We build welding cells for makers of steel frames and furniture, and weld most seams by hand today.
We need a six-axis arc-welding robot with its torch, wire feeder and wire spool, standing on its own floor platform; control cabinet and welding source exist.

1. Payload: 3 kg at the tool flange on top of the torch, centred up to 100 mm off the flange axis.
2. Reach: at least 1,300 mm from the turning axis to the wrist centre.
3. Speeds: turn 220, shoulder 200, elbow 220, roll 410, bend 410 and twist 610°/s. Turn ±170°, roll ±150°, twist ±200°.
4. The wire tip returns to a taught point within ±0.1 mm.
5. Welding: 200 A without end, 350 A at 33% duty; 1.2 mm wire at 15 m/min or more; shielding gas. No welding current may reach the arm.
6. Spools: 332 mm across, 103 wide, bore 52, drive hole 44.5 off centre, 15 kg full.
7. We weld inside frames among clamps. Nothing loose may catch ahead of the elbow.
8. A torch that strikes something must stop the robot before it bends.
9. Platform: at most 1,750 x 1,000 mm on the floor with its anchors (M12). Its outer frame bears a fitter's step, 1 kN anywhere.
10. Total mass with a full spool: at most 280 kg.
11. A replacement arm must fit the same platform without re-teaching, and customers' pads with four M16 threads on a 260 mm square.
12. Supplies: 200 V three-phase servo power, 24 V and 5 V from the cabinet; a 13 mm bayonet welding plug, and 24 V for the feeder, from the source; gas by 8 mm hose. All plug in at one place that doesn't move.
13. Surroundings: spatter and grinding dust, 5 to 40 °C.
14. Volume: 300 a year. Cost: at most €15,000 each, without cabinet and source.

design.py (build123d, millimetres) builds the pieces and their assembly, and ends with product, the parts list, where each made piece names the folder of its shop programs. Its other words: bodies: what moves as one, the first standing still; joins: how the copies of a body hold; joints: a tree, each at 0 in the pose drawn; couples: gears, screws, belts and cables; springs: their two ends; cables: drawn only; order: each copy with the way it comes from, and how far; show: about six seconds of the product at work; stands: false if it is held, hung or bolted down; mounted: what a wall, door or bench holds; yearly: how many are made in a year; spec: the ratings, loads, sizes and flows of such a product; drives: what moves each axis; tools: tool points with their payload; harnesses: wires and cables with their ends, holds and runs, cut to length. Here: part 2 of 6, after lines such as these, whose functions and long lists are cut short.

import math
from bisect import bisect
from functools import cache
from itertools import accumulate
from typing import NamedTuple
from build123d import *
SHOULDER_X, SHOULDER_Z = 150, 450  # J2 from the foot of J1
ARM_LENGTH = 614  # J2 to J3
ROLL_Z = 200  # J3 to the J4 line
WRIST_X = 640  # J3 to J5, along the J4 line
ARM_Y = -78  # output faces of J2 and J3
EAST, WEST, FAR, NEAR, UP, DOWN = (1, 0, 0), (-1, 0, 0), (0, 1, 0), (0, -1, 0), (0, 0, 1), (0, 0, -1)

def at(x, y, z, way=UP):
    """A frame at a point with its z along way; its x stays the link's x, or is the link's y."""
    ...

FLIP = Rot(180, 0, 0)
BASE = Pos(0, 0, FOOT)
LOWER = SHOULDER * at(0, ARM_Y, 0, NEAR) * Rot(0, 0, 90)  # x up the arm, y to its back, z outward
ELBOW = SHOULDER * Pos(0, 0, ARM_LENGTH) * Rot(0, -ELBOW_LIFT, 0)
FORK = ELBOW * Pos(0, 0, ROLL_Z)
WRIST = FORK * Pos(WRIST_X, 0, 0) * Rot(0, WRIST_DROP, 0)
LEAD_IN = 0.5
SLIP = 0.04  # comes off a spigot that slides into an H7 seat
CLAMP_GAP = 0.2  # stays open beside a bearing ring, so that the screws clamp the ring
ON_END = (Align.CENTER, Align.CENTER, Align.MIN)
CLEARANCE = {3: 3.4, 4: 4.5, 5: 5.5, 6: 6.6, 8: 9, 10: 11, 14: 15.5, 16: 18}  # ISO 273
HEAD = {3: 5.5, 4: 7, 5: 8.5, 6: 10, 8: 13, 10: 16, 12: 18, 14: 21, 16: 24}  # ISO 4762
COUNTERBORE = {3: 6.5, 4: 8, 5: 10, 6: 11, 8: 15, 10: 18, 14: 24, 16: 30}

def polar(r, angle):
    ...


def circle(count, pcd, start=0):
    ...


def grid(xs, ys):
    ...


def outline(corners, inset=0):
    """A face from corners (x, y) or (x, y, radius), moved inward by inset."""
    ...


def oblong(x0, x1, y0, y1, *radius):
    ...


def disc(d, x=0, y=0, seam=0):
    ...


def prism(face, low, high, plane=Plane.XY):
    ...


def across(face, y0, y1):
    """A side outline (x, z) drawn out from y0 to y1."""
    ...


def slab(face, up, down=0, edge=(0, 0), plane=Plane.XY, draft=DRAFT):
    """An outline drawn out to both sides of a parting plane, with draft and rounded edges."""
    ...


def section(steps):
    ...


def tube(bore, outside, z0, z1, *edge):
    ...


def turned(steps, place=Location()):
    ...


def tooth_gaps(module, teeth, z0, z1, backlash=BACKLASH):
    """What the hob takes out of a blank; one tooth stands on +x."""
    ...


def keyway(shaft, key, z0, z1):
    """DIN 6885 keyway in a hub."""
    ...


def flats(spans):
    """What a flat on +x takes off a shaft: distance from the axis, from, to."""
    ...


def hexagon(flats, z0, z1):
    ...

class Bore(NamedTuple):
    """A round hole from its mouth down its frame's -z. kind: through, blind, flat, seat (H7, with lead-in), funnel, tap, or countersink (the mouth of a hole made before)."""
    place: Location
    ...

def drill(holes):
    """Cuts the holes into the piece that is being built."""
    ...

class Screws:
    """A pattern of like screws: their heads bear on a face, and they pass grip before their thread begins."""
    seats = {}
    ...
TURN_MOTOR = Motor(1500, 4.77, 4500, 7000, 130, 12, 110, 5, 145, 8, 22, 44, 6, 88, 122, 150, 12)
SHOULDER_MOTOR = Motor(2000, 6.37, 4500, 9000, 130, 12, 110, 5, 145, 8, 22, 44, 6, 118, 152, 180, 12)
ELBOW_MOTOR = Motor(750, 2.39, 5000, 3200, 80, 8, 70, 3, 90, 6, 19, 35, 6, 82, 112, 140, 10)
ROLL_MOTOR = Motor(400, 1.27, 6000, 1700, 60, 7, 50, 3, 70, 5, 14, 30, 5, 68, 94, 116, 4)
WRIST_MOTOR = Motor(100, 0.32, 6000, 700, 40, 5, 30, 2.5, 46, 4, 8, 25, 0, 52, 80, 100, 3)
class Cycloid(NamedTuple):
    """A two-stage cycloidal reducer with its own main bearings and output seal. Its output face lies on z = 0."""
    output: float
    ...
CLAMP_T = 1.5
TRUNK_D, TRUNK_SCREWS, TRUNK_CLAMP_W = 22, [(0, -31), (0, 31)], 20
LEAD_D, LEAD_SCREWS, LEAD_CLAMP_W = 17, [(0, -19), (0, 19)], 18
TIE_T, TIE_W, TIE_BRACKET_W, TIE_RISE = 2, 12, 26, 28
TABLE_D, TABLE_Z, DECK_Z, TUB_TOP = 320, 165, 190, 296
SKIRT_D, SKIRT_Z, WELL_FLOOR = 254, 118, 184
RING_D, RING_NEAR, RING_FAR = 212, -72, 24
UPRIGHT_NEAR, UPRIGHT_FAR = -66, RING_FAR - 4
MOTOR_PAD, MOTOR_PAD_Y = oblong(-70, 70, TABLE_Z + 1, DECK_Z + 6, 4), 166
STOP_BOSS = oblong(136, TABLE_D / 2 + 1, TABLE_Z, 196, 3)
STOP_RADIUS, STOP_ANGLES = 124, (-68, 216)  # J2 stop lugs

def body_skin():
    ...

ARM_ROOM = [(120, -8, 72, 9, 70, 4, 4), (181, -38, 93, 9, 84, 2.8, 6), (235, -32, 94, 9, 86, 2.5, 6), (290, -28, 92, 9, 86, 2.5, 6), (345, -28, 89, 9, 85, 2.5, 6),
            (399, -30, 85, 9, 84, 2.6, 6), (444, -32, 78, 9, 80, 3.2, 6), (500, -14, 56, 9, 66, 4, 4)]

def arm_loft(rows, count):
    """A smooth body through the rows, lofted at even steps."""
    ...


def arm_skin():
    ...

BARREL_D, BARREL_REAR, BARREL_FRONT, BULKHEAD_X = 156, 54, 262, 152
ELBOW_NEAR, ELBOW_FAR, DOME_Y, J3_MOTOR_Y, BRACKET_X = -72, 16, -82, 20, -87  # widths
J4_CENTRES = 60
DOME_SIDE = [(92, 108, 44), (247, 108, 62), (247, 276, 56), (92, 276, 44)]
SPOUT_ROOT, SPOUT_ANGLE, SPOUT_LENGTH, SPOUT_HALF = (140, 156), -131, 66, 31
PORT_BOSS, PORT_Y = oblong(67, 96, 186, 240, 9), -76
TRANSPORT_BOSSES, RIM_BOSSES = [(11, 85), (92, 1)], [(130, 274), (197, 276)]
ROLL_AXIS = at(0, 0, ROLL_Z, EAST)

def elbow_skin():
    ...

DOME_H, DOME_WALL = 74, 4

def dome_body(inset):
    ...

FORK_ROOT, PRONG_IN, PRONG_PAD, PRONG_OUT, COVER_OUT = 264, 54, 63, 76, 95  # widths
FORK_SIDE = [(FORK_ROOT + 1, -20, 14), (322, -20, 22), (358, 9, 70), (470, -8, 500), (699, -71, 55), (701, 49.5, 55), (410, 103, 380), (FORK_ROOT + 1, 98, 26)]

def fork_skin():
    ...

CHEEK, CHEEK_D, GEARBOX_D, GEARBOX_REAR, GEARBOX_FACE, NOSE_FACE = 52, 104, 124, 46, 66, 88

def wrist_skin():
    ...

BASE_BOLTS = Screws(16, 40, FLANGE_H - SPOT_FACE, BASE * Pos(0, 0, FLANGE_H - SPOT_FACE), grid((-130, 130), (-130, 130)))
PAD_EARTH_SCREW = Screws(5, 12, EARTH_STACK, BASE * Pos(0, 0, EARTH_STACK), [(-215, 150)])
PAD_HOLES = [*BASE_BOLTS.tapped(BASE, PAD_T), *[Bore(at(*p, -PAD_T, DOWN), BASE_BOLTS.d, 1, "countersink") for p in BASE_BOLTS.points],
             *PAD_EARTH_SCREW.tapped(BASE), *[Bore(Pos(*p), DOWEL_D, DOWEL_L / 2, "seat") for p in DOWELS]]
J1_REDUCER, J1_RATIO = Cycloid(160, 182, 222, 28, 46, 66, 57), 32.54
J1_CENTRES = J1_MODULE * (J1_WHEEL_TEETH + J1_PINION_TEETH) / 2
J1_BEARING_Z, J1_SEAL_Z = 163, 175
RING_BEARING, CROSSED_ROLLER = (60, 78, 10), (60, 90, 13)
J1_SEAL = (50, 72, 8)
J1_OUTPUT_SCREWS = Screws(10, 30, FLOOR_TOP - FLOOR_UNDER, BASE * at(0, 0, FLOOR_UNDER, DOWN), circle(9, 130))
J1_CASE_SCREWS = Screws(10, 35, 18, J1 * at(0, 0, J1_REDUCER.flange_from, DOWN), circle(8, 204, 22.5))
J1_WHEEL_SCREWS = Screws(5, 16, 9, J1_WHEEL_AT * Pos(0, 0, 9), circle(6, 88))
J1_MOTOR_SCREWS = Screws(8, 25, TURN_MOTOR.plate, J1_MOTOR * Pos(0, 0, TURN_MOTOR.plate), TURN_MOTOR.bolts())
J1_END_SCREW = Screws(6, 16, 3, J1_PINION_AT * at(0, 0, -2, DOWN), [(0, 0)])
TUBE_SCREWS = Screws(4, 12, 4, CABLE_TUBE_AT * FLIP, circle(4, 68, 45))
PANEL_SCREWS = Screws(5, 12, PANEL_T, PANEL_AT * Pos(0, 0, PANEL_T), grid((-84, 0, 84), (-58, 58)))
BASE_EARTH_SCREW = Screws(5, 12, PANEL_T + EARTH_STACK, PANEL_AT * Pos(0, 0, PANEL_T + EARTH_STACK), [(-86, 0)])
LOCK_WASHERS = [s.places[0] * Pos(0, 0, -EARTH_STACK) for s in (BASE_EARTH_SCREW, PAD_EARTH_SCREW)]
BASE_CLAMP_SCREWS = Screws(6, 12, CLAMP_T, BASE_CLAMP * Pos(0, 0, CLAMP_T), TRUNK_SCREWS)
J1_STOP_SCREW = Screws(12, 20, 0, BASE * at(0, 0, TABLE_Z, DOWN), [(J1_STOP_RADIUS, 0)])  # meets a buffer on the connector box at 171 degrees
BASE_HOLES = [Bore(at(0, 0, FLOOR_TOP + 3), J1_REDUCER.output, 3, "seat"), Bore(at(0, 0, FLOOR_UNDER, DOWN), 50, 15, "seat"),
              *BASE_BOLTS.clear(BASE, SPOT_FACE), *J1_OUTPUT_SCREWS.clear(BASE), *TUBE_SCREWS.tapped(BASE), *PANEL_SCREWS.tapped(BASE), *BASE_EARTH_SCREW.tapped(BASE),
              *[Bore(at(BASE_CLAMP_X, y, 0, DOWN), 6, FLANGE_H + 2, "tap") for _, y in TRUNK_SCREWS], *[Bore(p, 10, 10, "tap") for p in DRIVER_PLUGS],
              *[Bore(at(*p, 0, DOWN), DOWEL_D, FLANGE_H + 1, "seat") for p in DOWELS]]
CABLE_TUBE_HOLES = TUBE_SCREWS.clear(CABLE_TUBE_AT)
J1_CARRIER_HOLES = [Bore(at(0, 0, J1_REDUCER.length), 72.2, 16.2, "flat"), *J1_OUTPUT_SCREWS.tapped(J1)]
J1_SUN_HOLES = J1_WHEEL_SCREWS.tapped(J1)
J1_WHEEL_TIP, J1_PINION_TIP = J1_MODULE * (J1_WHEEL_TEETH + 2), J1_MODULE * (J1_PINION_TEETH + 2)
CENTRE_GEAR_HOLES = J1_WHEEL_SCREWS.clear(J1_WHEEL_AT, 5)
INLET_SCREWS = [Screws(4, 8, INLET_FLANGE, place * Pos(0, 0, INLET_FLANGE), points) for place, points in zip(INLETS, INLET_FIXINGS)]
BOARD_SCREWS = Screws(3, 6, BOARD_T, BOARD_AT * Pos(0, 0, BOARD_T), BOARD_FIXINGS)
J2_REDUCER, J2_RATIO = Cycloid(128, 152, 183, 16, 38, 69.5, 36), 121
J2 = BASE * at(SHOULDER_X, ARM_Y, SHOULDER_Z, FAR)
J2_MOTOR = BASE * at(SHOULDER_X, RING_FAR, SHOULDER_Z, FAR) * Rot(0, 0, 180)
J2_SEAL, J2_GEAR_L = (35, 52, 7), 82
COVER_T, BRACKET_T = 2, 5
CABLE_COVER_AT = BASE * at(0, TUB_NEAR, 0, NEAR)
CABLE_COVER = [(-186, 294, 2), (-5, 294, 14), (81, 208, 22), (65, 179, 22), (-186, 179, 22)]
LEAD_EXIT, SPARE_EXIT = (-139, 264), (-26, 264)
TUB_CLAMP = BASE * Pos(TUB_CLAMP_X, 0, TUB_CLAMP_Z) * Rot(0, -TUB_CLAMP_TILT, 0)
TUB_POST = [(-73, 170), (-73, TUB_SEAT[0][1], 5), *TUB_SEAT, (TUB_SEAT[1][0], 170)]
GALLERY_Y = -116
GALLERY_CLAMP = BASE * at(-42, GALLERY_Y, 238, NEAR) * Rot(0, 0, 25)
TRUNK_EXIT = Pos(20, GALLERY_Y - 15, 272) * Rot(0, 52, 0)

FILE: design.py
# The J1 motor's well opens the upright's back: the opening is arched, and a web ahead of it shuts the upright into a box against J1's torque
WELL_REAR, WELL_FRONT, WELL_NEAR, WELL_FAR, WELL_TOP, WELL_ARCH, UPRIGHT_WEB_T = -84, 80, -52, 200, 360, 30, 9
WELL_PLAN = oblong(WELL_REAR, WELL_FRONT, WELL_NEAR, WELL_FAR, 12)
WELL_SECTION = [(WELL_NEAR, WELL_FLOOR), (WELL_FAR, WELL_FLOOR), (WELL_FAR, WELL_TOP), (WELL_NEAR, WELL_TOP, WELL_ARCH)]
UPRIGHT_WEB = oblong(WELL_FRONT, WELL_FRONT + UPRIGHT_WEB_T, UPRIGHT_NEAR, UPRIGHT_FAR, 4)

J2_CASE_SCREWS = Screws(8, 40, 22, J2 * at(0, 0, J2_REDUCER.flange_from, DOWN), circle(16, 168))
J2_MOTOR_SCREWS = Screws(8, 25, SHOULDER_MOTOR.plate, J2_MOTOR * Pos(0, 0, SHOULDER_MOTOR.plate), SHOULDER_MOTOR.bolts())
J2_END_SCREW = Screws(6, 50, 38, J2_MOTOR * at(0, 0, -J2_GEAR_L, DOWN), [(0, 0)])
J2_GREASE_PLUGS = Screws(8, 10, 0, J2_MOTOR, [(0, -74), (0, 74)])
J1_GREASE_PLUGS = Screws(8, 10, 0, BASE * Pos(0, 0, DECK_Z), [(-56, -24), (-56, 21)])  # fill and vent
CABLE_COVER_SCREWS = Screws(4, 10, COVER_T, CABLE_COVER_AT * Pos(0, 0, COVER_T), [(-177, 288), (-20, 287), (54, 224), (38, 187), (-47, 187), (-141, 187)])
TUB_CLAMP_SCREWS = Screws(6, 12, CLAMP_T, TUB_CLAMP * Pos(0, 0, CLAMP_T), TRUNK_SCREWS)
GALLERY_CLAMP_SCREWS = Screws(6, 12, CLAMP_T, GALLERY_CLAMP * Pos(0, 0, CLAMP_T), TRUNK_SCREWS)
SPOOL_FOOT_SCREWS = Screws(6, 16, BRACKET_T, BASE * Pos(0, 0, TUB_TOP + BRACKET_T), [(-220, -100), (-220, 0), (-218, 88), (-174, 92), (-128, 92), (-190, -140)])

BODY_HOLES = [Bore(at(0, 0, SKIRT_Z, DOWN), J1_REDUCER.body, 22, "seat"), Bore(at(0, 0, SKIRT_Z + 22, DOWN), 160, 23, "flat"),
              Bore(at(0, 0, J1_BEARING_Z, DOWN), RING_BEARING[1], RING_BEARING[2], "seat"), Bore(at(0, 0, J1_SEAL_Z - 2, DOWN), J1_SEAL[1], 10, "seat"), Bore(at(0, 0, J1_SEAL_Z + 8, DOWN), 54, 8, "flat"),
              Bore(at(0, J1_CENTRES, DECK_Z), TURN_MOTOR.pilot, 6, "seat"), Bore(at(0, J1_CENTRES, DECK_Z - 6), J1_PINION_TIP + 2, 50, "flat"),
              Bore(at(SHOULDER_X, RING_NEAR, SHOULDER_Z, NEAR), J2_REDUCER.flange + 2, 32, "flat"), Bore(at(SHOULDER_X, RING_NEAR + 32, SHOULDER_Z, NEAR), J2_REDUCER.body, 38, "seat"),
              Bore(at(SHOULDER_X, RING_FAR, SHOULDER_Z, FAR), SHOULDER_MOTOR.pilot, 6, "seat"), Bore(at(SHOULDER_X, RING_FAR - 6, SHOULDER_Z, FAR), J2_SEAL[1], 10, "seat"), Bore(at(SHOULDER_X, RING_FAR - 16, SHOULDER_Z, FAR), 42, 11, "flat"),
              *[h for s in (J1_CASE_SCREWS, J1_STOP_SCREW, J2_CASE_SCREWS, J2_MOTOR_SCREWS, GALLERY_CLAMP_SCREWS, J1_MOTOR_SCREWS) for h in s.tapped(BASE)],
              *SPOOL_FOOT_SCREWS.tapped(BASE, 12), *CABLE_COVER_SCREWS.tapped(BASE, 10), *J2_GREASE_PLUGS.tapped(BASE, 26), *J1_GREASE_PLUGS.tapped(BASE, 27)]
TUB_CLAMP_HOLES = TUB_CLAMP_SCREWS.tapped(BASE)
BODY_DRAINS = [Bore(at(*p, SKIRT_Z, DOWN), 6.6, 70) for p in ((-100, -64), (-100, 64), (-76, 92), (74.5, 93))]  # from tub and motor well; they also hold the casting on the mill


def body_rooms():
    """The cable tub with the motor's well and the hollow upright, and the cored seats of both reducers."""
    with BuildPart() as tub:
        loft([Pos(0, 0, z) * disc(d, x, seam=180) for z, x, d in [(186, 2, 292), (215, 6, 284), (252, 20, 256), (285, 45, 200), (310, 76, 128), (324, 96, 56)]])
        add(turned(tube(0, 58, -44, 80), TRUNK_EXIT * Rot(0, 0, -90)), mode=Mode.SUBTRACT)  # wall round the harness
        add(across(outline([(-10, 200, 6), (138, 200, 6), (222, 390, 6), (76, 390, 6), (-10, 262, 6)]) - disc(RING_D - 6, SHOULDER_X, SHOULDER_Z), -57, 11))
        add(prism(outline([(-230, -153, 42), (-60, -153, 5), (-60, 103, 5), (-230, 103, 22)]), 185, TUB_TOP - 12))
        add(prism(outline(oblong(-205, -64, -124, 80, 20)), 280, 340))
        add(prism(outline(WELL_PLAN), WELL_FLOOR, WELL_TOP) & prism(outline(WELL_SECTION), WELL_REAR, WELL_FRONT, Plane.YZ))
        add(prism(Pos(MOTOR_PAD_Y, WELL_FLOOR) * outline([(-2, 1), (2, -3), (2, 1)]), -72, 72, Plane.YZ))  # chamfer on the motor pad's ledge
        add(across(outline([(-166, 197, 8), (34, 197, 8), (42, 218, 8), (-18, 279, 8), (-166, 279, 8)]), -200, GALLERY_Y + 2))
        add(turned([(0, -40), (38, -40), (42, 10), (50, 80), (0, 80)], TRUNK_EXIT))
        add(prism(outline([(-69, -40, 10), (44, -40, 30), (44, 28, 8), (68, 28, 6), (68, 164, 6), (-69, 164, 6)]), 170, DECK_Z), mode=Mode.SUBTRACT)  # motor deck
        add(prism(outline(UPRIGHT_WEB), TABLE_Z, SHOULDER_Z), mode=Mode.SUBTRACT)
        add(across(outline(TUB_POST), -42, 42), mode=Mode.SUBTRACT)  # clamp post
        add(across(outline(STOP_BOSS), -18, 18), mode=Mode.SUBTRACT)
        add(across(outline(oblong(-72, -14, 170, 290)), GALLERY_Y, GALLERY_Y + 16), mode=Mode.SUBTRACT)
    j1 = turned([(0, 85), (175, 85), (175, 136), (153, 136), (153, 160), (0, 160)])
    j2 = turned([(0, -30), (178, -30), (178, 35), (145, 35), (145, 73), (0, 73)], BASE.inverse() * J2)
    return [tub.part, j1, j2]


def make_turning_body():
    with BuildPart() as body:
        add(body_skin())
        add(body_rooms(), mode=Mode.SUBTRACT)
        drill(BODY_HOLES + TUB_CLAMP_HOLES + BODY_DRAINS)
    return body.part


def lead_slot(width, top):
    return outline([(-width / 2, top), (-width / 2, -width / 2, width / 2), (width / 2, -width / 2, width / 2), (width / 2, top)])


def make_cable_cover():
    with BuildPart() as cover:
        with BuildSketch():
            add(outline(CABLE_COVER))
            add(Pos(*LEAD_EXIT) * lead_slot(25, 40), mode=Mode.SUBTRACT)  # open to the edge, for the lead that is already laid
            with Locations(SPARE_EXIT):
                Circle(12.5, mode=Mode.SUBTRACT)
        extrude(amount=COVER_T)
        drill(CABLE_COVER_SCREWS.clear(CABLE_COVER_AT))
    return cover.part


def make_cover_grommet():
    """Opens round the lead and slides into the cover, whose slot its tongue fills."""
    top = CABLE_COVER[0][1] - LEAD_EXIT[1]
    with BuildPart() as grommet:
        extrude(lead_slot(25, top), COVER_T)
        extrude(Pos(0, 0, COVER_T) * lead_slot(29, top), 2)
        extrude(disc(29), -2)
        Hole(10.5)
        add(prism(outline(oblong(-0.1, 0.1, 0, top)), -2, COVER_T + 2), mode=Mode.SUBTRACT)
    return grommet.part


# ---------------------------------------------------------------- Lower arm
J3_REDUCER, J3_RATIO = Cycloid(100, 122, 145, 18, 36, 62, 31), 121
HUB_T, HUB_LIP, SCOOP_FLOOR = 22, 3, 12
HUB_WASHER, ELBOW_WASHER = (15, 26, 3), (8.4, 16, 1.6)  # spread the preload on the aluminium
HUB_BOSSES = [(0, 0, 146), (ARM_LENGTH, 0, 116), (*polar(STOP_RADIUS, 18), 34)]  # J2, J3 and the stop: x, y, diameter
SCOOPS = [((0, 0, 88), (130, 30, 44)), ((ARM_LENGTH, 0, 65), (494, 20, 45))]  # hub circle and far circle: x, y, radius
ARM_CLAMPS = [LOWER * Pos(x, y, 38) for x, y in ((138, 30), (486, 20))]
LEAD_CLAMPS = [LOWER * Pos(x, 26, 96) for x in (196, 399)]
J2_OUTPUT_SCREWS = Screws(14, 45, HUB_T + HUB_WASHER[2], LOWER * Pos(0, 0, HUB_T + HUB_WASHER[2]), [polar(r, middle + a) for middle in (-72, 108) for r, a in ((48, -35), (42, 0), (48, 35))])
J3_OUTPUT_SCREWS = Screws(8, 35, HUB_T + ELBOW_WASHER[2], LOWER * Pos(ARM_LENGTH, 0, HUB_T + ELBOW_WASHER[2]), [polar(33, middle + a) for middle in (-85, 95) for a in (-36, 0, 36)])
ARM_GREASE_PLUGS = Screws(6, 12, 0, LOWER * Pos(0, 0, HUB_T), [(-48, -20), (ARM_LENGTH + 34, -2)])
ARM_CLAMP_SCREWS = [Screws(6, 12, CLAMP_T, p * Pos(0, 0, CLAMP_T), TRUNK_SCREWS) for p in ARM_CLAMPS]
LEAD_CLAMP_SCREWS = [Screws(4, 10, CLAMP_T, p * Pos(0, 0, CLAMP_T), LEAD_SCREWS) for p in LEAD_CLAMPS]
J2_STOP_SCREW = Screws(12, 20, 0, LOWER * Pos(*HUB_BOSSES[2][:2], -HUB_LIP) * FLIP, [(0, 0)])
J2_BUFFER = (HEAD[12] - 0.5, 34, 10)  # stretched over its head
ARM_HOLES = [Bore(at(0, 0, -HUB_LIP, DOWN), J2_REDUCER.output, HUB_LIP, "seat"), Bore(at(ARM_LENGTH, 0, -HUB_LIP, DOWN), J3_REDUCER.output, HUB_LIP, "seat"),
             *J2_OUTPUT_SCREWS.clear(LOWER), *J3_OUTPUT_SCREWS.clear(LOWER), *ARM_GREASE_PLUGS.tapped(LOWER, HUB_T),
             *J2_STOP_SCREW.tapped(LOWER, HUB_T), *[h for s in (*ARM_CLAMP_SCREWS, *LEAD_CLAMP_SCREWS) for h in s.tapped(LOWER)]]
ARM_DRAINS = [Bore(Pos(*p, SCOOP_FLOOR), 6.6, SCOOP_FLOOR) for p in ((100, 8), (532, 16))]  # from both scoops; they also hold the casting on the machine


def belt_line(a, b):
    """The outline round two circles (x, y, radius)."""
    way = math.degrees(math.atan2(b[1] - a[1], b[0] - a[0]))
    half = math.degrees(math.acos((a[2] - b[2]) / math.dist(a[:2], b[:2])))
    first, second = ([Vector(c[:2]) + Vector(polar(c[2], way + turn)) for turn in turns] for c, turns in ((a, (half, 180, -half)), (b, (-half, 0, half))))
    return Face(Wire([Edge.make_three_point_arc(*first), Edge.make_line(first[2], second[0]), Edge.make_three_point_arc(*second), Edge.make_line(second[2], first[0])]))


@cache
def arm_outside():
    with BuildPart() as arm:
        add(arm_skin())
        for x, y, d in HUB_BOSSES:
            add(slab(disc(d, x, y), 0, 9 + HUB_LIP, plane=Plane.XY.offset(9), draft=3))
        for place in LEAD_CLAMPS:
            add(LOWER.inverse() * place * slab(outline(oblong(-12, 12, -30, 30, 5)), 9, plane=Plane.XY.offset(-9), draft=8))
    return arm.part


def arm_rooms():
    """Both scoops and the cable way between them."""
    with BuildPart() as room:
        add(arm_loft(ARM_ROOM, 20))
        for hub, far in SCOOPS:
            add(prism(belt_line(hub, far), SCOOP_FLOOR, 130))
            add(prism(disc(2 * hub[2] + 3, *hub[:2]), 0, HUB_T - 2), mode=Mode.SUBTRACT)
            add(prism(disc(2 * hub[2] - 12, *hub[:2]), 0, HUB_T), mode=Mode.SUBTRACT)
        add(prism(disc(28, *HUB_BOSSES[2][:2]), 0, HUB_T - HUB_LIP), mode=Mode.SUBTRACT)  # behind the stop
        for place in ARM_CLAMPS:
            add(LOWER.inverse() * place * prism(outline(oblong(-11, 11, -70, 70)), -38, -3), mode=Mode.SUBTRACT)  # cross rib
            add(LOWER.inverse() * place * prism(outline(oblong(-11, 11, -40, 40, 4)), -38, 0), mode=Mode.SUBTRACT)
    return [room.part]


def make_lower_arm():
    with BuildPart() as arm:
        add(arm_outside())
        add(arm_rooms(), mode=Mode.SUBTRACT)
        drill(ARM_HOLES + ARM_DRAINS)
    return arm.part


# ---------------------------------------------------------------- Elbow, J3 and J4; all that lies inside or on the far side
J3 = ELBOW * at(0, ARM_Y, 0, FAR)
J3_OUTPUT = LOWER * Pos(ARM_LENGTH, 0, 0) * FLIP
J3_MOTOR = ELBOW * at(0, J3_MOTOR_Y, 0, FAR)
J3_SEAL, J3_GEAR_L = (30, 47, 7), 73
J3_SEAL_AT = J3_MOTOR * Pos(0, 0, -13)
J4_SEAT_X, J4_RATIO = 223, 50
J4 = ELBOW * ROLL_AXIS * Pos(0, 0, J4_SEAT_X)
J4_MODULE, J4_WHEEL_TEETH, J4_PINION_TEETH, J4_GEAR_W = 1, 74, 46, 12
J4_MOTOR_X, J4_FLOOR_X, J4_PINION_L, J4_SEAL = 158, 169, 23, (35, 45, 7)
J4_SEAL_AT = ELBOW * at(J4_FLOOR_X, 0, ROLL_Z, WEST)
J4_MOTOR = ELBOW * at(J4_MOTOR_X, J4_CENTRES, ROLL_Z, WEST) * Rot(0, 0, 90)
J4_PINION_AT = J4_MOTOR * Pos(0, 0, -J4_PINION_L - 4)
J4_INPUT_D, J4_INPUT_Z, J4_OUTPUT_Z = 54, -39.5, 25
J4_WHEEL_AT = J4 * Pos(0, 0, J4_INPUT_Z - 10)
ROLL_SHAFT_AT = J4 * Pos(0, 0, J4_OUTPUT_Z)
ROLL_SHAFT_D, ROLL_SHAFT_L = 97, 19
DOME_AT = ELBOW * at(0, DOME_Y, 0, NEAR)
SPOUT = DOME_AT * Pos(*SPOUT_ROOT) * Rot(0, 0, SPOUT_ANGLE)
TIE_BRACKET_AT = SPOUT * Pos(42, 0, 0) * Rot(0, 0, -90)
BARREL_WALL = 5.5  # beside the J4 motor
BARREL_TIE_AT = ELBOW * at(112, ELBOW_FAR - BARREL_WALL, ROLL_Z - 25, NEAR) * Rot(0, 0, 90)  # from here to the fork the wrist's leads lie along J4
SIDE_EXIT = at(118, ELBOW_FAR, 104, FAR)  # cables of the J3 and J4 motors
BUSHES = [ELBOW * at(BARREL_REAR, 0, ROLL_Z, WEST), ELBOW * SIDE_EXIT]
SHELF_T = 6  # plate of the feeder's bracket

J3_CASE_SCREWS = Screws(6, 30, 18, J3 * at(0, 0, J3_REDUCER.flange_from, DOWN), circle(12, 134, 15))
J3_MOTOR_SCREWS = Screws(6, 20, ELBOW_MOTOR.plate, J3_MOTOR * Pos(0, 0, ELBOW_MOTOR.plate), ELBOW_MOTOR.bolts())
J3_END_SCREW = Screws(6, 50, 38, J3_MOTOR * at(0, 0, -J3_GEAR_L, DOWN), [(0, 0)])
J3_GREASE_PLUGS = Screws(8, 10, 0, J3_MOTOR, [(0, -50), (0, 50)])
BLANKING_SCREWS = Screws(8, 10, 0, ELBOW * at(0, ELBOW_NEAR + 4, 0, NEAR), TRANSPORT_BOSSES)  # close the threads for the transport bracket
BLANKING_SEATS = BLANKING_SCREWS.holes(ELBOW, 8, COUNTERBORE[8], 8, "flat")
J4_CASE_SCREWS = Screws(5, 20, 11, J4 * Pos(0, 0, 11), circle(12, 132))
J4_OUTPUT_SCREWS = Screws(5, 20, 13.5, ROLL_SHAFT_AT * Pos(0, 0, 13.5), circle(12, 72, 15))
J4_WHEEL_SCREWS = Screws(4, 10, 6, J4_WHEEL_AT * at(0, 0, 4, DOWN), circle(6, 45))
J4_MOTOR_SCREWS = Screws(5, 16, ROLL_MOTOR.plate, J4_MOTOR * Pos(0, 0, ROLL_MOTOR.plate), ROLL_MOTOR.bolts())
J4_GREASE_PLUGS = Screws(6, 12, 0, ELBOW * at(180, 100, ROLL_Z, FAR), [(0, -17), (0, 17)])  # fill and vent
J4_PLUG_SEATS = J4_GREASE_PLUGS.holes(ELBOW, 7, COUNTERBORE[6], 7, "flat")
DOME_SCREWS = Screws(4, 16, 8, DOME_AT * Pos(0, 0, 8), [(134, 270), (176, 270), (241, 215), (241, 174), (182, 114), (98, 218)])
TIE_BRACKET_SCREW = Screws(4, 10, TIE_T, TIE_BRACKET_AT * Pos(0, 0, TIE_T), [(0, 0)])
BARREL_TIE_SCREW = Screws(4, 8, TIE_T, BARREL_TIE_AT * Pos(0, 0, TIE_T), [(0, 0)])
BUSH_SCREWS = [Screws(4, 10, 3, p * Pos(0, 0, 3), [(0, -24), (0, 24)]) for p in BUSHES]
BRACKET_SCREWS = Screws(6, 16, SHELF_T, ELBOW * at(BRACKET_X - SHELF_T, 0, 0, WEST), grid((-34, 2), (-32, 0, 32)))
AIR_PORTS = [ELBOW * at(79, PORT_Y, z, NEAR) for z in (200, 226)]

ELBOW_HOLES = [Bore(at(0, ELBOW_NEAR - 4, 0, NEAR), 147, 34, "flat"), Bore(at(0, ELBOW_NEAR + 30, 0, NEAR), J3_REDUCER.body, 28, "seat"), Bore(at(0, ELBOW_NEAR + 58, 0, NEAR), 112, 14, "flat"),
               Bore(at(0, J3_MOTOR_Y, 0, FAR), ELBOW_MOTOR.pilot, 4, "seat"), Bore(at(0, J3_MOTOR_Y - 4, 0, FAR), J3_SEAL[1], 9, "seat"), Bore(at(0, J3_MOTOR_Y - 13, 0, FAR), 38, 8, "flat"),
               Bore(ROLL_AXIS * Pos(0, 0, BARREL_FRONT), 148, BARREL_FRONT - J4_SEAT_X, "flat"), Bore(ROLL_AXIS * Pos(0, 0, J4_SEAT_X), 115, 34, "seat"), Bore(ROLL_AXIS * Pos(0, 0, J4_FLOOR_X + 20), 80, 20, "flat"),
               Bore(ROLL_AXIS * Pos(0, 0, J4_FLOOR_X), *J4_SEAL[1:], "seat"), *J4_PLUG_SEATS, *J4_GREASE_PLUGS.tapped(ELBOW, 23),
               Bore(at(J4_MOTOR_X - 11, J4_CENTRES, ROLL_Z, WEST), 83, 11, "flat"), Bore(at(J4_MOTOR_X, J4_CENTRES, ROLL_Z, WEST), ROLL_MOTOR.pilot, 32, "seat"), *[Bore(ELBOW.inverse() * p, 25, 9) for p in BUSHES],
               *[h for s in (J3_CASE_SCREWS, J3_MOTOR_SCREWS, J4_CASE_SCREWS, J4_MOTOR_SCREWS, DOME_SCREWS, TIE_BRACKET_SCREW, BRACKET_SCREWS, BLANKING_SCREWS) for h in s.tapped(ELBOW)], *[h for s in BUSH_SCREWS for h in s.tapped(ELBOW, 8.5)],
               *BLANKING_SEATS, *J3_GREASE_PLUGS.tapped(ELBOW, 20), *[Bore(ELBOW.inverse() * p, 10, 13, "tap") for p in AIR_PORTS],
               Bore(ELBOW.inverse() * BARREL_TIE_AT * at(0, 0, -BARREL_WALL, DOWN), 4, BARREL_WALL + 1.5, "tap")]
# Bolts through these hold the casting on the mill; the blanking screws and the J4 reducer close them
SIDE_TOOLING = BLANKING_SCREWS.holes(ELBOW, -12, 6.6, 73, "through")
BARREL_TOOLING = [Bore(at(J4_SEAT_X - 76, 40, ROLL_Z + z, WEST), 6.6, 77) for z in (-52, 52)]
TOOLING_MOUTHS = [Bore(p, 6.6, 1, "countersink") for p in (*[at(x, ELBOW_FAR, z, FAR) for x, z in TRANSPORT_BOSSES], *[h.place * Pos(0, 0, -1.2) for h in BARREL_TOOLING])]


def elbow_rooms():
    """The cable room in barrel, neck and dome seat with the cored J4 bore, and the cored J3 seat."""
    inside = Plane.XZ.offset(BARREL_WALL - ELBOW_FAR)
    with BuildPart() as room:
        add(turned([(0, BARREL_REAR + 8), (116, BARREL_REAR + 8), (134, 79), (138, 150), (0, 150)], ROLL_AXIS))
        split(bisect_by=inside)
        add(across(outline([(84, -46, 8), (237, 113, 20), (237, 190, 6), (80, 190, 6), (80, 86, 12), (40, 86, 6)]) - disc(164) - disc(36, 92, 1), -62, 8))
        add(across(outline(DOME_SIDE, 14), -110, -24))
        add(turned(tube(0, BARREL_D - 0.6, BULKHEAD_X - 8, BARREL_FRONT), ROLL_AXIS), mode=Mode.SUBTRACT)
        add(turned([(0, 140), (56, 140), (39, 152), (39, 160), (0, 160)], ROLL_AXIS).split(inside))
        add(turned([(0, 158), (38, 158), (38, 172), (77, 172), (77, 192), (108, 192), (108, 226), (141, 226), (141, 295), (0, 295)], ROLL_AXIS))
    return [room.part, turned([(0, -25), (140, -25), (140, 33), (115, 33), (115, 61), (105, 61), (105, 75), (0, 75)], ELBOW.inverse() * J3)]


def make_elbow_housing():
    with BuildPart() as housing:
        add(elbow_skin())
        add(elbow_rooms(), mode=Mode.SUBTRACT)
        drill(ELBOW_HOLES + SIDE_TOOLING + BARREL_TOOLING + TOOLING_MOUTHS)
    return housing.part


def make_port_plug():
    with BuildPart() as plug:
        add(hexagon(13, 0, 5))
        add(turned(tube(0, 10, -10, 0)))
    return plug.part


DOME_HOLES = DOME_SCREWS.holes(DOME_AT, 50, 11, 50, "flat") + DOME_SCREWS.clear(DOME_AT)


def dome_rooms():
    with BuildPart() as room:
        add(dome_body(DOME_WALL))
        for x, y in DOME_SCREWS.points:
            add(slab(disc(21, x, y), DOME_H), mode=Mode.SUBTRACT)
    return [room.part]


def make_elbow_dome():
    with BuildPart() as dome:
        add(dome_body(0))
        add(dome_rooms(), mode=Mode.SUBTRACT)
        drill(DOME_HOLES)
    return dome.part


CABLE_BUSH = [(21, -8, LEAD_IN), (24.9, -8, LEAD_IN), (24.9, 0), (60, 0), (60, 3, LEAD_IN), (21, 3, 1.5)]
BUSH_HOLES = BUSH_SCREWS[0].clear(BUSHES[0])


def make_cable_bush():
    with BuildPart() as bush:
        revolve(section(CABLE_BUSH), Axis.Z)
        drill(BUSH_HOLES)
    return bush.part


J4_OUTPUT_HOLES, J4_INPUT_HOLES = J4_OUTPUT_SCREWS.tapped(J4), J4_WHEEL_SCREWS.tapped(J4)


def make_j4_reducer_housing():
    with BuildPart() as case:
        revolve(section([(44.2, -32.5), (115 - SLIP, -32.5, 0.8), (115 - SLIP, 0), (147, 0), (147, 11), (115, 11), (115, 24, 0.8), (97.2, 24), (97.2, 2), (44.2, 2)]), Axis.Z)
        drill(J4_CASE_SCREWS.clear(J4))
    return case.part


def make_j4_reducer_output():
    with BuildPart() as output:
        revolve(section([(44.9, 2.2), (97, 2.2), (97, J4_OUTPUT_Z, LEAD_IN), (49, J4_OUTPUT_Z), (49, J4_OUTPUT_Z - 2), (44.9, J4_OUTPUT_Z - 2)]), Axis.Z)
        drill(J4_OUTPUT_HOLES)
    return output.part


def make_j4_reducer_input():
    with BuildPart() as shaft:
        revolve(section([(36, J4_INPUT_Z), (J4_INPUT_D - SLIP, J4_INPUT_Z, LEAD_IN), (J4_INPUT_D - SLIP, -32.7), (44, -32.7), (44, 26, LEAD_IN), (36, 26)]), Axis.Z)
        drill(J4_INPUT_HOLES)
    return shaft.part


ROLL_GEAR = [(36.5, 4), (55, 4), (55, 0), (J4_WHEEL_TEETH + 2, 0), (J4_WHEEL_TEETH + 2, J4_GEAR_W), (J4_INPUT_D, J4_GEAR_W, LEAD_IN), (J4_INPUT_D, 10), (36.5, 10)]
ROLL_GEAR_HOLES = J4_WHEEL_SCREWS.clear(J4_WHEEL_AT)

J4_PINION = [(14, 0, LEAD_IN), (J4_PINION_TEETH + 2, 0), (J4_PINION_TEETH + 2, J4_GEAR_W), (30, J4_GEAR_W), (30, J4_PINION_L, LEAD_IN), (14, J4_PINION_L, LEAD_IN)]
J4_PINION_HOLES = [Bore(at(15, 0, 17, EAST), 4, 8, "tap")]
ROLL_SHAFT = [(J4_SEAL[0], 2), (45, 2), (45, -1.5), (49 - SLIP, -1.5, 0.3), (49 - SLIP, 0), (ROLL_SHAFT_D - SLIP, 0, LEAD_IN), (ROLL_SHAFT_D - SLIP, ROLL_SHAFT_L, LEAD_IN), (46, ROLL_SHAFT_L), (46, 16), (J4_SEAL[0], 16, LEAD_IN)]
SLEEVE_REAR, SLEEVE_BORE, SLEEVE_FACE, LINED_BORE = -89, 32, 17.5, 30
GUIDE_SLEEVE = [(SLEEVE_BORE, SLEEVE_REAR, 0.3), (J4_SEAL[0] - SLIP, SLEEVE_REAR, LEAD_IN), (J4_SEAL[0] - SLIP, 16), (45.8, 16), (45.8, SLEEVE_FACE), (SLEEVE_BORE, SLEEVE_FACE, LEAD_IN)]
SLEEVE_LINER = [(LINED_BORE, SLEEVE_REAR - 0.5, 0.4), (SLEEVE_BORE - 0.1, SLEEVE_REAR - 0.5, 0.2), (SLEEVE_BORE - 0.1, SLEEVE_FACE), (45.8, SLEEVE_FACE), (45.8, ROLL_SHAFT_L), (LINED_BORE, ROLL_SHAFT_L, 1.2)]
ROOT_FACE = 280
FORK_SCREWS = Screws(6, 25, 13, FORK * at(ROOT_FACE, 0, 0, EAST), circle(6, 56, 30))
ROLL_SHAFT_HOLES = J4_OUTPUT_SCREWS.clear(ROLL_SHAFT_AT, 5.5) + FORK_SCREWS.tapped(ROLL_SHAFT_AT)


def make_roll_gear():
    with BuildPart() as gear:
        revolve(section(ROLL_GEAR), Axis.Z)
        drill(ROLL_GEAR_HOLES)
        add(tooth_gaps(J4_MODULE, J4_WHEEL_TEETH, 0, J4_GEAR_W), mode=Mode.SUBTRACT)
    return gear.part


def make_j4_pinion():
    with BuildPart() as gear:
        revolve(section(J4_PINION), Axis.Z)
        add(keyway(ROLL_MOTOR.shaft, ROLL_MOTOR.key, 0, J4_PINION_L), mode=Mode.SUBTRACT)
        drill(J4_PINION_HOLES)
        add(tooth_gaps(J4_MODULE, J4_PINION_TEETH, 0, J4_GEAR_W), mode=Mode.SUBTRACT)
    return gear.part


def make_roll_shaft():
    with BuildPart() as shaft:
        revolve(section(ROLL_SHAFT), Axis.Z)
        drill(ROLL_SHAFT_HOLES)
    return shaft.part


def make_guide_sleeve():
    with BuildPart() as sleeve:
        revolve(section(GUIDE_SLEEVE), Axis.Z)
    return sleeve.part


def make_sleeve_liner():
    with BuildPart() as liner:
        revolve(section(SLEEVE_LINER), Axis.Z)
    return liner.part


# ---------------------------------------------------------------- Fork, belts and J5; all that lies inside
BELT_PITCH, BELT_W, BELT_BACK, BELT_LAND, BELT_TOOTH = 3, 6, 0.8, 0.38, 1.15  # HTD 3M
MOTOR_Z, PULLEY_Y, PLATE_T = 62, 73.5, 4
MOTOR_TEETH, J5_TEETH, J6_TEETH = 18, 28, 80


def pitch_radius(teeth):
    return teeth * BELT_PITCH / (2 * math.pi)


def belt_centres(length, teeth):
    a, b = pitch_radius(MOTOR_TEETH), pitch_radius(teeth)
    free = length - math.pi * (a + b)
    return (free + math.sqrt(free ** 2 - 8 * (b - a) ** 2)) / 4


J5_BELT, J6_BELT = 711, 681
J5_MOTOR_X, J6_MOTOR_X = (WRIST_X - math.sqrt(belt_centres(*drive) ** 2 - MOTOR_Z ** 2) for drive in ((J5_BELT, J5_TEETH), (J6_BELT, J6_TEETH)))
MOTOR_PLATES = [FORK * at(J5_MOTOR_X, PRONG_PAD, MOTOR_Z, FAR), FORK * at(J6_MOTOR_X, -PRONG_PAD, MOTOR_Z, NEAR)]
J5_MOTOR, J6_MOTOR = MOTOR_PLATES[0] * FLIP * Rot(0, 0, -90), MOTOR_PLATES[1] * FLIP * Rot(0, 0, 90)
MOTOR_PULLEYS = [m * at(0, 0, PRONG_PAD - PULLEY_Y, DOWN) for m in (J5_MOTOR, J6_MOTOR)]
BELTS = [plate * Pos(0, 0, PULLEY_Y - PRONG_PAD + 1.5) * Rot(0, 0, way * math.degrees(math.atan2(MOTOR_Z, WRIST_X - x))) for plate, x, way in zip(MOTOR_PLATES, (J5_MOTOR_X, J6_MOTOR_X), (1, -1))]
J5, J5_RATIO = FORK * at(WRIST_X, 0, 0, FAR), 50  # z runs from the middle of the wrist out through the far prong
J5_OUTPUT, CROSS = WRIST * at(0, 0, 0, FAR), WRIST * at(0, 0, 0, NEAR)
CUP_OD = 60  # circular spline outer diameter, h7
CUP_W = 6.5  # circular spline width
CUP_PCD = 54  # its bolt circle
CUP_N = 12
CUP_HOLE = 3.5  # its screw holes
CUP_L = 32.5  # length over all
CUP_PD = 43.18  # pitch diameter of the teeth
CUP_BOSS = 27.2  # output boss diameter
CUP_BORE = 11  # output boss bore, H7
CUP_BPCD = 19  # output bolt circle
CUP_BN = 6  # output screws
CUP_BHOLE = 5.5  # output screw holes
CUP_P = 4.6  # how far the input hub stands above the circular spline
CUP_HUB = 18.8  # input hub diameter
CUP_SHAFT = 8  # input shaft bore, H7
CUP_KEY = 0  # keyway width; 0: held by set screws alone
CUP_KH = 0  # keyway depth in the hub
CUP_SET = 3  # set screws in the hub, two at 90 degrees
CUP_FLOOR, CUP_BOSS_T, J5_BEARING_Y, CAP_Y = 32, 0.084 * CUP_PD, 38, 67
SPLINE_Y = CUP_FLOOR + CUP_L - CUP_W - CUP_P
CUP_AT = Pos(0, 0, SPLINE_Y)
CLAMP_RING = tube(CUP_BORE + 0.5, 27, 0, 3, 0.3)
CLAMP_RING_AT = J5_OUTPUT * Pos(0, 0, CUP_FLOOR + CUP_BOSS_T)
BEARING_SHIM = (72.6, 77.8, 0.5)  # picked to stand 0.03 proud: the retainer then presses both J5 bearings onto their shoulders
RETAINER_Y = PRONG_PAD + BEARING_SHIM[2]
RETAINER_AT = FORK * at(WRIST_X, -RETAINER_Y, 0, NEAR)
TIE_ANGLE_AT = FORK * at(ROOT_FACE, -28, 0, EAST) * Rot(0, 0, -90)
COVER_FIXINGS = [(311, 91), (415, 91), (516, 76), (612, 58), (692, -4), (594, -34), (489, -5), (388, 12), (302, -12), (273, 33)]
NEAR_COVER_AT, FAR_COVER_AT = FORK * at(0, -PRONG_OUT, 0, NEAR), FORK * at(0, PRONG_OUT, 0, FAR)
PLATE_SLOTS = grid((-30, 30), (-13, 13))

WRIST_MOTOR_SCREWS = [Screws(4, 10, WRIST_MOTOR.plate, m * Pos(0, 0, WRIST_MOTOR.plate), WRIST_MOTOR.bolts()) for m in (J5_MOTOR, J6_MOTOR)]
PLATE_SCREWS = [Screws(4, 12, PLATE_T, p * Pos(0, 0, PLATE_T), PLATE_SLOTS) for p in MOTOR_PLATES]
CUP_SCREWS = Screws(5, 16, CUP_BOSS_T + 3, CLAMP_RING_AT * Pos(0, 0, 3), circle(CUP_BN, CUP_BPCD))
CLAMP_RING_HOLES = CUP_SCREWS.holes(CLAMP_RING_AT, 0, CUP_BHOLE, 3, "through")
SPLINE_SCREWS = Screws(3, 12, CUP_W, J5 * Pos(0, 0, SPLINE_Y + CUP_W), circle(CUP_N, CUP_PCD))
J5_CAP_SCREWS = Screws(4, 16, 7, J5 * Pos(0, 0, CAP_Y + 3), circle(6, 82))
RETAINER_SCREWS = Screws(3, 10, 2, RETAINER_AT * Pos(0, 0, 2), circle(4, 86, 45))
NEAR_COVER_SCREWS = Screws(4, 16, 8, NEAR_COVER_AT * Pos(0, 0, 8), COVER_FIXINGS)
FAR_COVER_SCREWS = Screws(4, 16, 8, FAR_COVER_AT * Pos(0, 0, 8), [(x, -z) for x, z in COVER_FIXINGS])
TIE_ANGLE_SCREW = Screws(4, 10, TIE_T, TIE_ANGLE_AT * Pos(0, 0, TIE_T), [(0, 0)])
ROOT_BORE = 40
ROOT_SEAT = at(FORK_ROOT + 3, 0, 0, WEST)
SLEEVE_SEAT = Bore(at(WRIST_X, PRONG_PAD, 0, FAR), 69, 10, "seat")
FORK_HOLES = [Bore(at(FORK_ROOT, 0, 0, WEST), ROLL_SHAFT_D, 3, "seat"), Bore(ROOT_SEAT, ROOT_BORE, 17, "flat"),
              *[Bore(ROOT_SEAT * Pos(*p), CLEARANCE[6], 17) for p in FORK_SCREWS.points], Bore(ROOT_SEAT * Pos(-28, 0), 4, 18, "tap"),
              *[Bore(at(WRIST_X, PRONG_OUT * way[1], 0, way), 95, PRONG_OUT - pad, "flat") for way, pad in ((FAR, PRONG_PAD), (NEAR, RETAINER_Y))],
              SLEEVE_SEAT, Bore(at(WRIST_X, -RETAINER_Y, 0, NEAR), RING_BEARING[1], 11, "seat"),
              *[h for s in (*PLATE_SCREWS, NEAR_COVER_SCREWS, FAR_COVER_SCREWS) for h in s.tapped(FORK)], *J5_CAP_SCREWS.tapped(FORK, 9), *RETAINER_SCREWS.tapped(FORK, RETAINER_Y - PRONG_IN)]
FORK_BOLTS = [(470, 62), (470, 24), (566, 24)]  # hold the casting on the mill; plugged afterwards
FORK_TOOLING = [Bore(at(x, side[1] * (PRONG_PAD - 3), z, side), 6.6, 7) for side in (NEAR, FAR) for x, z in FORK_BOLTS]


def fork_rooms():
    """The cable tunnel with the motor room and the gap between the prongs, and both belt pockets."""
    with BuildPart() as room:
        add(across(outline([(ROOT_FACE - 2, -90), (450, -90), (450, 36), (410, 36, 3), (410, 92, 8), (ROOT_FACE - 2, 90, 16)]), -60, 60))
        add(prism(outline([(-48, -44, 42), (48, -44, 42), (48, 120), (-48, 120)]), 270, 460, Plane.YZ), mode=Mode.INTERSECT)
        add(prism(outline(oblong(417, 760, -PRONG_IN, PRONG_IN, 34)), -100, 130))
        add(turned(tube(0, 68, 270, ROOT_FACE), at(0, 0, 0, EAST)), mode=Mode.SUBTRACT)
        for x, way, hub in ((J5_MOTOR_X, 1, PRONG_PAD), (J6_MOTOR_X, -1, RETAINER_Y)):
            pocket = outline(FORK_SIDE, 5) - [disc(15, *p) for p in COVER_FIXINGS]
            pads = [across(pad, *sorted((way * 50, way * y))) for pad, y in ((outline(oblong(x - 37, x + 37, MOTOR_Z - 19, MOTOR_Z + 19, 4)), PRONG_PAD), (disc(94, WRIST_X), hub))]
            add(across(pocket, *sorted((way * (PRONG_PAD - 3), way * 100))) - pads)
            add(across(outline(oblong(x - 24, x + 24, MOTOR_Z - 26, MOTOR_Z + 22, 3)), *sorted((way * 40, way * 70))))
    return [room.part]


def make_fork():
    with BuildPart() as fork:
        add(fork_skin())
        add(fork_rooms(), mode=Mode.SUBTRACT)
        drill(FORK_HOLES + FORK_TOOLING)
    return fork.part


def make_fork_plug():
    with BuildPart() as plug:
        revolve(section([(0, -6), (6.9, -6, LEAD_IN), (6.9, 0), (10, 0), (10, 1.5, LEAD_IN), (0, 1.5)]), Axis.Z)
    return plug.part


COVER_H, COVER_WALL = COVER_OUT - PRONG_OUT, 4
NEAR_COVER_HOLES, FAR_COVER_HOLES = NEAR_COVER_SCREWS.clear(NEAR_COVER_AT, COVER_H - 8), FAR_COVER_SCREWS.clear(FAR_COVER_AT, COVER_H - 8)


def cover_skin():
    return slab(outline(FORK_SIDE, 0.6), COVER_H, edge=(11, 0), draft=3)


def cover_room():
    with BuildPart() as room:
        add(slab(outline(FORK_SIDE, 0.6 + COVER_WALL), COVER_H - COVER_WALL, edge=(7, 0), draft=3))
        add([slab(disc(14, *p), 0, COVER_H, plane=Plane.XY.offset(COVER_H), draft=2) for p in COVER_FIXINGS], mode=Mode.SUBTRACT)
    return room.part


def make_near_cover():
    with BuildPart() as cover:
        add(cover_skin())
        add(cover_room(), mode=Mode.SUBTRACT)
        drill(NEAR_COVER_HOLES)
    return cover.part


def make_far_cover():
    with BuildPart() as cover:
        add(cover_skin())
        add(cover_room(), mode=Mode.SUBTRACT)
        mirror(about=Plane.XZ, mode=Mode.REPLACE)
        drill(FAR_COVER_HOLES)
    return cover.part


MOTOR_PLATE_HOLES = [Bore(Pos(*p, PLATE_T), 4, PLATE_T + 1.5, "tap") for p in WRIST_MOTOR.bolts()]


def motor_plate_blank():
    with BuildPart() as plate:
        with BuildSketch():
            RectangleRounded(76, 42, 4)
            Circle(WRIST_MOTOR.pilot / 2 + 0.1, mode=Mode.SUBTRACT)
            with Locations(*PLATE_SLOTS):
                SlotCenterToCenter(4, CLEARANCE[4], mode=Mode.SUBTRACT)
        extrude(amount=PLATE_T)
    return plate.part


def make_motor_plate():
    with BuildPart() as plate:
        add(motor_plate_blank())
        drill(MOTOR_PLATE_HOLES)
    return plate.part


PULLEY_THREAD = [Bore(at(9, 0, 12, EAST), 4, 6, "tap")]
PULLEY_SET_SCREW = at(8.5, 0, 12, EAST)


def make_pulley(teeth):
    d = 2 * (pitch_radius(teeth) - BELT_LAND)
    with BuildPart() as pulley:
        with BuildSketch(Plane.XY.offset(1)):
            Circle(d / 2)
            with PolarLocations(d / 2 - 0.3, teeth):
                Circle(0.98, mode=Mode.SUBTRACT)
        extrude(amount=7)
        with Locations((0, 0, 0), (0, 0, 8)):
            Cylinder(d / 2 + 2, 1, align=ON_END)
        with Locations((0, 0, 9)):
            Cylinder(9, 6, align=ON_END)
        Hole(4)
        drill(PULLEY_THREAD)
    return pulley.part


def make_belt(length, teeth):
    a, b, centres = pitch_radius(MOTOR_TEETH), pitch_radius(teeth), belt_centres(length, teeth)
    lean = math.degrees(math.asin((b - a) / centres))
    tooth = outline([(-1.1, 0.1), (-0.5, -BELT_TOOTH), (0.5, -BELT_TOOTH), (1.1, 0.1)])
    run = [Rot(0, 0, lean) * Pos(x, a - BELT_LAND) * tooth for x in range(9, int(centres) - 12, BELT_PITCH)]  # teeth that lie in the pulleys are left out
    with BuildPart() as belt:
        with BuildSketch():
            add(belt_line((0, 0, a + BELT_BACK), (centres, 0, b + BELT_BACK)))
            add(belt_line((0, 0, a - BELT_LAND), (centres, 0, b - BELT_LAND)), mode=Mode.SUBTRACT)
            add(run + [t.mirror(Plane.XZ) for t in run])
        extrude(amount=BELT_W)
    return belt.part


def make_circular_spline():
    with BuildPart() as ring:
        Cylinder(CUP_OD / 2, CUP_W, align=(Align.CENTER, Align.CENTER, Align.MIN))
        chamfer(ring.edges().filter_by(GeomType.CIRCLE), 0.01 * CUP_OD)
        Hole(0.501 * CUP_PD)  # the fine teeth (0.2 to 1 mm high) are drawn as smooth faces
        with PolarLocations(CUP_PCD / 2, CUP_N):
            Hole(CUP_HOLE / 2)
    return ring.part


def make_flexspline():
    r, t = 0.4965 * CUP_PD, 0.012 * CUP_PD  # outside radius and wall of the cup
    low, b = CUP_P + CUP_W - CUP_L, CUP_BOSS / 2
    with BuildPart() as cup:
        with BuildSketch(Plane.XZ):
            with BuildLine():
                Polyline((0, low), (b, low), (b, low + t / 2), (r - 4 * t, low + t / 2), (r - t / 2, low + 4 * t), (r - t / 2, -t), (r, 0), (r, CUP_W),
                         (r - 1.5 * t, CUP_W), (r - 1.5 * t, -t), (r - 1.5 * t, low + 4.5 * t), (r - 4.5 * t, low + 1.5 * t), (b, low + 1.5 * t), (b, low + 7 * t), (0, low + 7 * t), close=True)
            make_face()
        revolve(axis=Axis.Z)
        Hole(CUP_BORE / 2)
        with PolarLocations(CUP_BPCD / 2, CUP_BN):
            Hole(CUP_BHOLE / 2)
    return cup.part


def make_wave_generator():
    ball, mid = 0.07 * CUP_PD, 0.41 * CUP_PD  # balls of the thin bearing and their circle; its ellipse (a few tenths) is left round
    up = (Align.CENTER, Align.CENTER, Align.MAX)
    with BuildPart() as plug:
        with Locations((0, 0, CUP_W - 0.3)):
            Cylinder(0.475 * CUP_PD, CUP_W - 0.3, align=up)
        with BuildSketch(Plane.XY.offset(CUP_W)):  # gap between the races, where the balls show
            Circle(mid + 0.4 * ball)
            Circle(mid - 0.4 * ball, mode=Mode.SUBTRACT)
        extrude(amount=-CUP_W / 2, mode=Mode.SUBTRACT)
        with Locations((0, 0, CUP_W / 2)):
            with PolarLocations(mid, 23):
                Sphere(ball / 2)
        with Locations((0, 0, CUP_W + CUP_P)):
            Cylinder(CUP_HUB / 2, CUP_W + CUP_P, align=up)
            Hole(CUP_SHAFT / 2)
            if CUP_KEY:
                with Locations((0, CUP_SHAFT / 4 + CUP_KH / 2, 0)):
                    Box(CUP_KEY, CUP_SHAFT / 2 + CUP_KH, 3 * (CUP_W + CUP_P), mode=Mode.SUBTRACT)
        with Locations(Location((0, -CUP_HUB / 4, CUP_W + CUP_P / 2), (90, 0, 0)), Location((CUP_HUB / 4, 0, CUP_W + CUP_P / 2), (0, 90, 0))):
            Cylinder(CUP_SET / 2, CUP_HUB / 2, mode=Mode.SUBTRACT)
    return plug.part


GENERATOR_THREADS = [Bore(Rot(0, 0, turn) * at(CUP_HUB / 2, 0, CUP_W + CUP_P / 2, EAST), CUP_SET, (CUP_HUB - CUP_SHAFT) / 2, "tap") for turn in (0, -90)]
J5_SLEEVE = [(46, J5_BEARING_Y), (60, J5_BEARING_Y, LEAD_IN), (60, 51), (69 - SLIP, 51, LEAD_IN), (69 - SLIP, PRONG_PAD), (92, PRONG_PAD, LEAD_IN), (92, CAP_Y), (60, CAP_Y, LEAD_IN), (60, SPLINE_Y), (46, SPLINE_Y)]
J5_SLEEVE_HOLES = SPLINE_SCREWS.tapped(J5) + J5_CAP_SCREWS.holes(J5, -3, CLEARANCE[4], 4, "through")
J5_CAP = [(54, 64), (60 - SLIP, 64, LEAD_IN), (60 - SLIP, CAP_Y), (92, CAP_Y), (92, 70, LEAD_IN), (24, 70), (24, 73, LEAD_IN), (13.6, 73), (13.6, 72), (16, 72), (16, CAP_Y, 0.3), (54, CAP_Y)]
J5_CAP_HOLES = J5_CAP_SCREWS.holes(J5, 0, CLEARANCE[4], 3, "through")
J5_SHAFT = [(0, 29), (5, 29, 0.3), (5, 34), (6.8, 34), (6.8, 52), (8, 52, 0.3), (8, 64.5), (10, 64.5), (10, CAP_Y), (8, CAP_Y), (8, 88.5, 0.3), (0, 88.5)]
J5_SHAFT_FLATS = [(3.5, 59.5, 64), (3.5, 83, 88.5)]  # from the axis, from, to


def make_j5_sleeve():
    with BuildPart() as sleeve:
        revolve(section(J5_SLEEVE), Axis.Z)
        drill(J5_SLEEVE_HOLES)
    return sleeve.part


def make_j5_cap():
    with BuildPart() as cap:
        revolve(section(J5_CAP), Axis.Z)
        drill(J5_CAP_HOLES)
    return cap.part


def make_j5_shaft():
    with BuildPart() as shaft:
        revolve(section(J5_SHAFT), Axis.Z)
        add(flats(J5_SHAFT_FLATS), mode=Mode.SUBTRACT)
    return shaft.part


def make_clamp_ring():
    with BuildPart() as ring:
        revolve(section(CLAMP_RING), Axis.Z)
        drill(CLAMP_RING_HOLES)
    return ring.part


def make_bearing_retainer():
    with BuildPart() as ring:
        with BuildSketch():
            Circle(47)
            Circle(36.5, mode=Mode.SUBTRACT)
        extrude(amount=2)
        drill(RETAINER_SCREWS.clear(RETAINER_AT))
    return ring.part


# ---------------------------------------------------------------- Wrist and J6; all that lies inside
J6 = WRIST * at(0, 0, 0, EAST)  # z runs from J5 to the torch
J6_MODULE, J6_WHEEL_TEETH, J6_PINION_TEETH, BEVEL_PINION_TEETH, BEVEL_WHEEL_TEETH = 0.8, 84, 17, 15, 30
J6_CENTRES = J6_MODULE * (J6_WHEEL_TEETH + J6_PINION_TEETH) / 2
J6_PINION_AT = J6 * Pos(-J6_CENTRES, 0, 0) * Rot(0, 0, 180)
BEVEL_PINION_AT = CROSS * Pos(0, 0, J6_CENTRES) * Rot(0, 0, 180)
CROSS_SHAFT_AT = CROSS * Rot(0, 0, 180)
WRIST_BORE, J6_BEARING_Z, TOOL_FACE = 42, 64, 100
SMALL_BEARING, CROSS_BEARING, J6_SEAL, J6_REAR_SEAL = (6, 17, 6), (8, 22, 11), (70, 85, 8), (45, 52, 4)
GEAR_FLOOR, PINION_FLOOR, CROSS_BEARING_Z, CROSS_LIP_Z = 52, 24, 60.4, 71.4
J6_REAR_SEAL_AT = J6 * at(0, 0, GEAR_FLOOR, DOWN)
# Each bevel slides on its shaft's flat and lies against a shim, picked for 0.04 of play; its D-bore takes the torque, and a set screw and retaining compound keep it there
PINION_SHIM, WHEEL_SHIM, BEVEL_HUB, BEVEL_FLAT = (5, 10, 0.5), (6, 9, 3), 12, 0.5
BEVEL_THREADS = [[Bore(at(BEVEL_HUB / 2, 0, z, EAST), 3, 5, "tap")] for z in (16.4, 14)]  # pinion, wheel
FLUTE_D, FLUTES = 16, [polar(65, boss + side) for boss in (60, 120, 240, 300) for side in (-16, 16)]  # leave a round boss at each screw of the nose
SMALL_BEARINGS = [J6_PINION_AT * Pos(0, 0, z) for z in (PINION_FLOOR, GEAR_FLOOR - SMALL_BEARING[2])]
DRIVEN_PULLEYS = [J5 * Pos(0, 0, PULLEY_Y), CROSS_SHAFT_AT * Pos(0, 0, PULLEY_Y)]
TRUNNION_SCREWS = Screws(3, 20, 11, CROSS * Pos(0, 0, PRONG_PAD), circle(6, 52, 30))
NOSE_SCREWS = Screws(4, 25, 17, J6 * Pos(0, 0, GEARBOX_FACE + 17), [polar(54, a) for a in (60, 120, 240, 300)])
FLANGE_SCREWS = Screws(4, 25, 18 + CLAMP_GAP, J6 * Pos(0, 0, TOOL_FACE - 5), circle(6, 52, 30))
MOUNT_SCREWS = Screws(4, 20, 14, J6 * Pos(0, 0, TOOL_FACE + 14), circle(6, 60))
J6_GREASE_PLUGS = [Screws(4, 8, 0, WRIST * at(58, 0, 57 * side[2], side), [(0, 0)]) for side in (UP, DOWN)]  # vent and fill
TOOL_DOWEL = polar(31, 76)
SPACER_LOCK = at(38, -CHEEK, 0, NEAR)
WRIST_HOLES = [Bore(at(0, CHEEK, 0, FAR), CROSSED_ROLLER[1], CHEEK - J5_BEARING_Y, "seat"), Bore(at(0, J5_BEARING_Y, 0, FAR), 82, J5_BEARING_Y - CUP_FLOOR, "flat"),
               Bore(at(0, CUP_FLOOR, 0, FAR), 11, 3, "seat"), Bore(at(0, CUP_FLOOR - 3, 0, FAR), 9.5, 1.5, "flat"), Bore(at(0, -CHEEK, 0, NEAR), 44, 27, "seat"),
               Bore(at(GEARBOX_FACE, 0, 0, EAST), CROSSED_ROLLER[1], 2, "seat"), Bore(at(J6_BEARING_Z, 0, 0, EAST), 76, 12, "flat"), Bore(at(GEAR_FLOOR, 0, 0, EAST), *J6_REAR_SEAL[1:], "seat"), Bore(at(GEAR_FLOOR - 4, 0, 0, EAST), 46, 5, "flat"),
               Bore(at(GEARBOX_FACE, -J6_CENTRES, 0, EAST), SMALL_BEARING[1], GEARBOX_FACE - PINION_FLOOR, "seat"), Bore(at(PINION_FLOOR, -J6_CENTRES, 0, EAST), 14, 6, "flat"), Bore(SPACER_LOCK, 4, 5, "tap"),
               *CUP_SCREWS.tapped(WRIST, 11), *TRUNNION_SCREWS.tapped(WRIST), *NOSE_SCREWS.tapped(WRIST)]
WRIST_GREASE_HOLES = [h for s in J6_GREASE_PLUGS for h in (*s.holes(WRIST, 5, COUNTERBORE[4], 5, "flat"), *s.tapped(WRIST), *s.holes(WRIST, -10, 3, 10, "through"))]


def wrist_rooms():
    """The slot in which the torch cable bends."""
    return [prism(outline(oblong(-80, GEARBOX_REAR, -WRIST_BORE / 2 - 0.5, WRIST_BORE / 2 + 0.5, 4)), -85, 85)]


def make_wrist_body():
    with BuildPart() as body:
        add(wrist_skin())
        add(wrist_rooms(), mode=Mode.SUBTRACT)
        add([WRIST.inverse() * J6 * prism(disc(FLUTE_D, *p), GEARBOX_REAR, GEARBOX_FACE) for p in FLUTES], mode=Mode.SUBTRACT)
        drill(WRIST_HOLES + WRIST_GREASE_HOLES)
    return body.part


WRIST_NOSE = [(90, GEARBOX_FACE + CLAMP_GAP, LEAD_IN), (GEARBOX_D, GEARBOX_FACE + CLAMP_GAP, LEAD_IN), (GEARBOX_D, NOSE_FACE, 2), (85, NOSE_FACE, LEAD_IN), (85, 80), (82, 80), (82, 77), (90, 77)]
NOSE_HOLES = NOSE_SCREWS.clear(J6, 5)
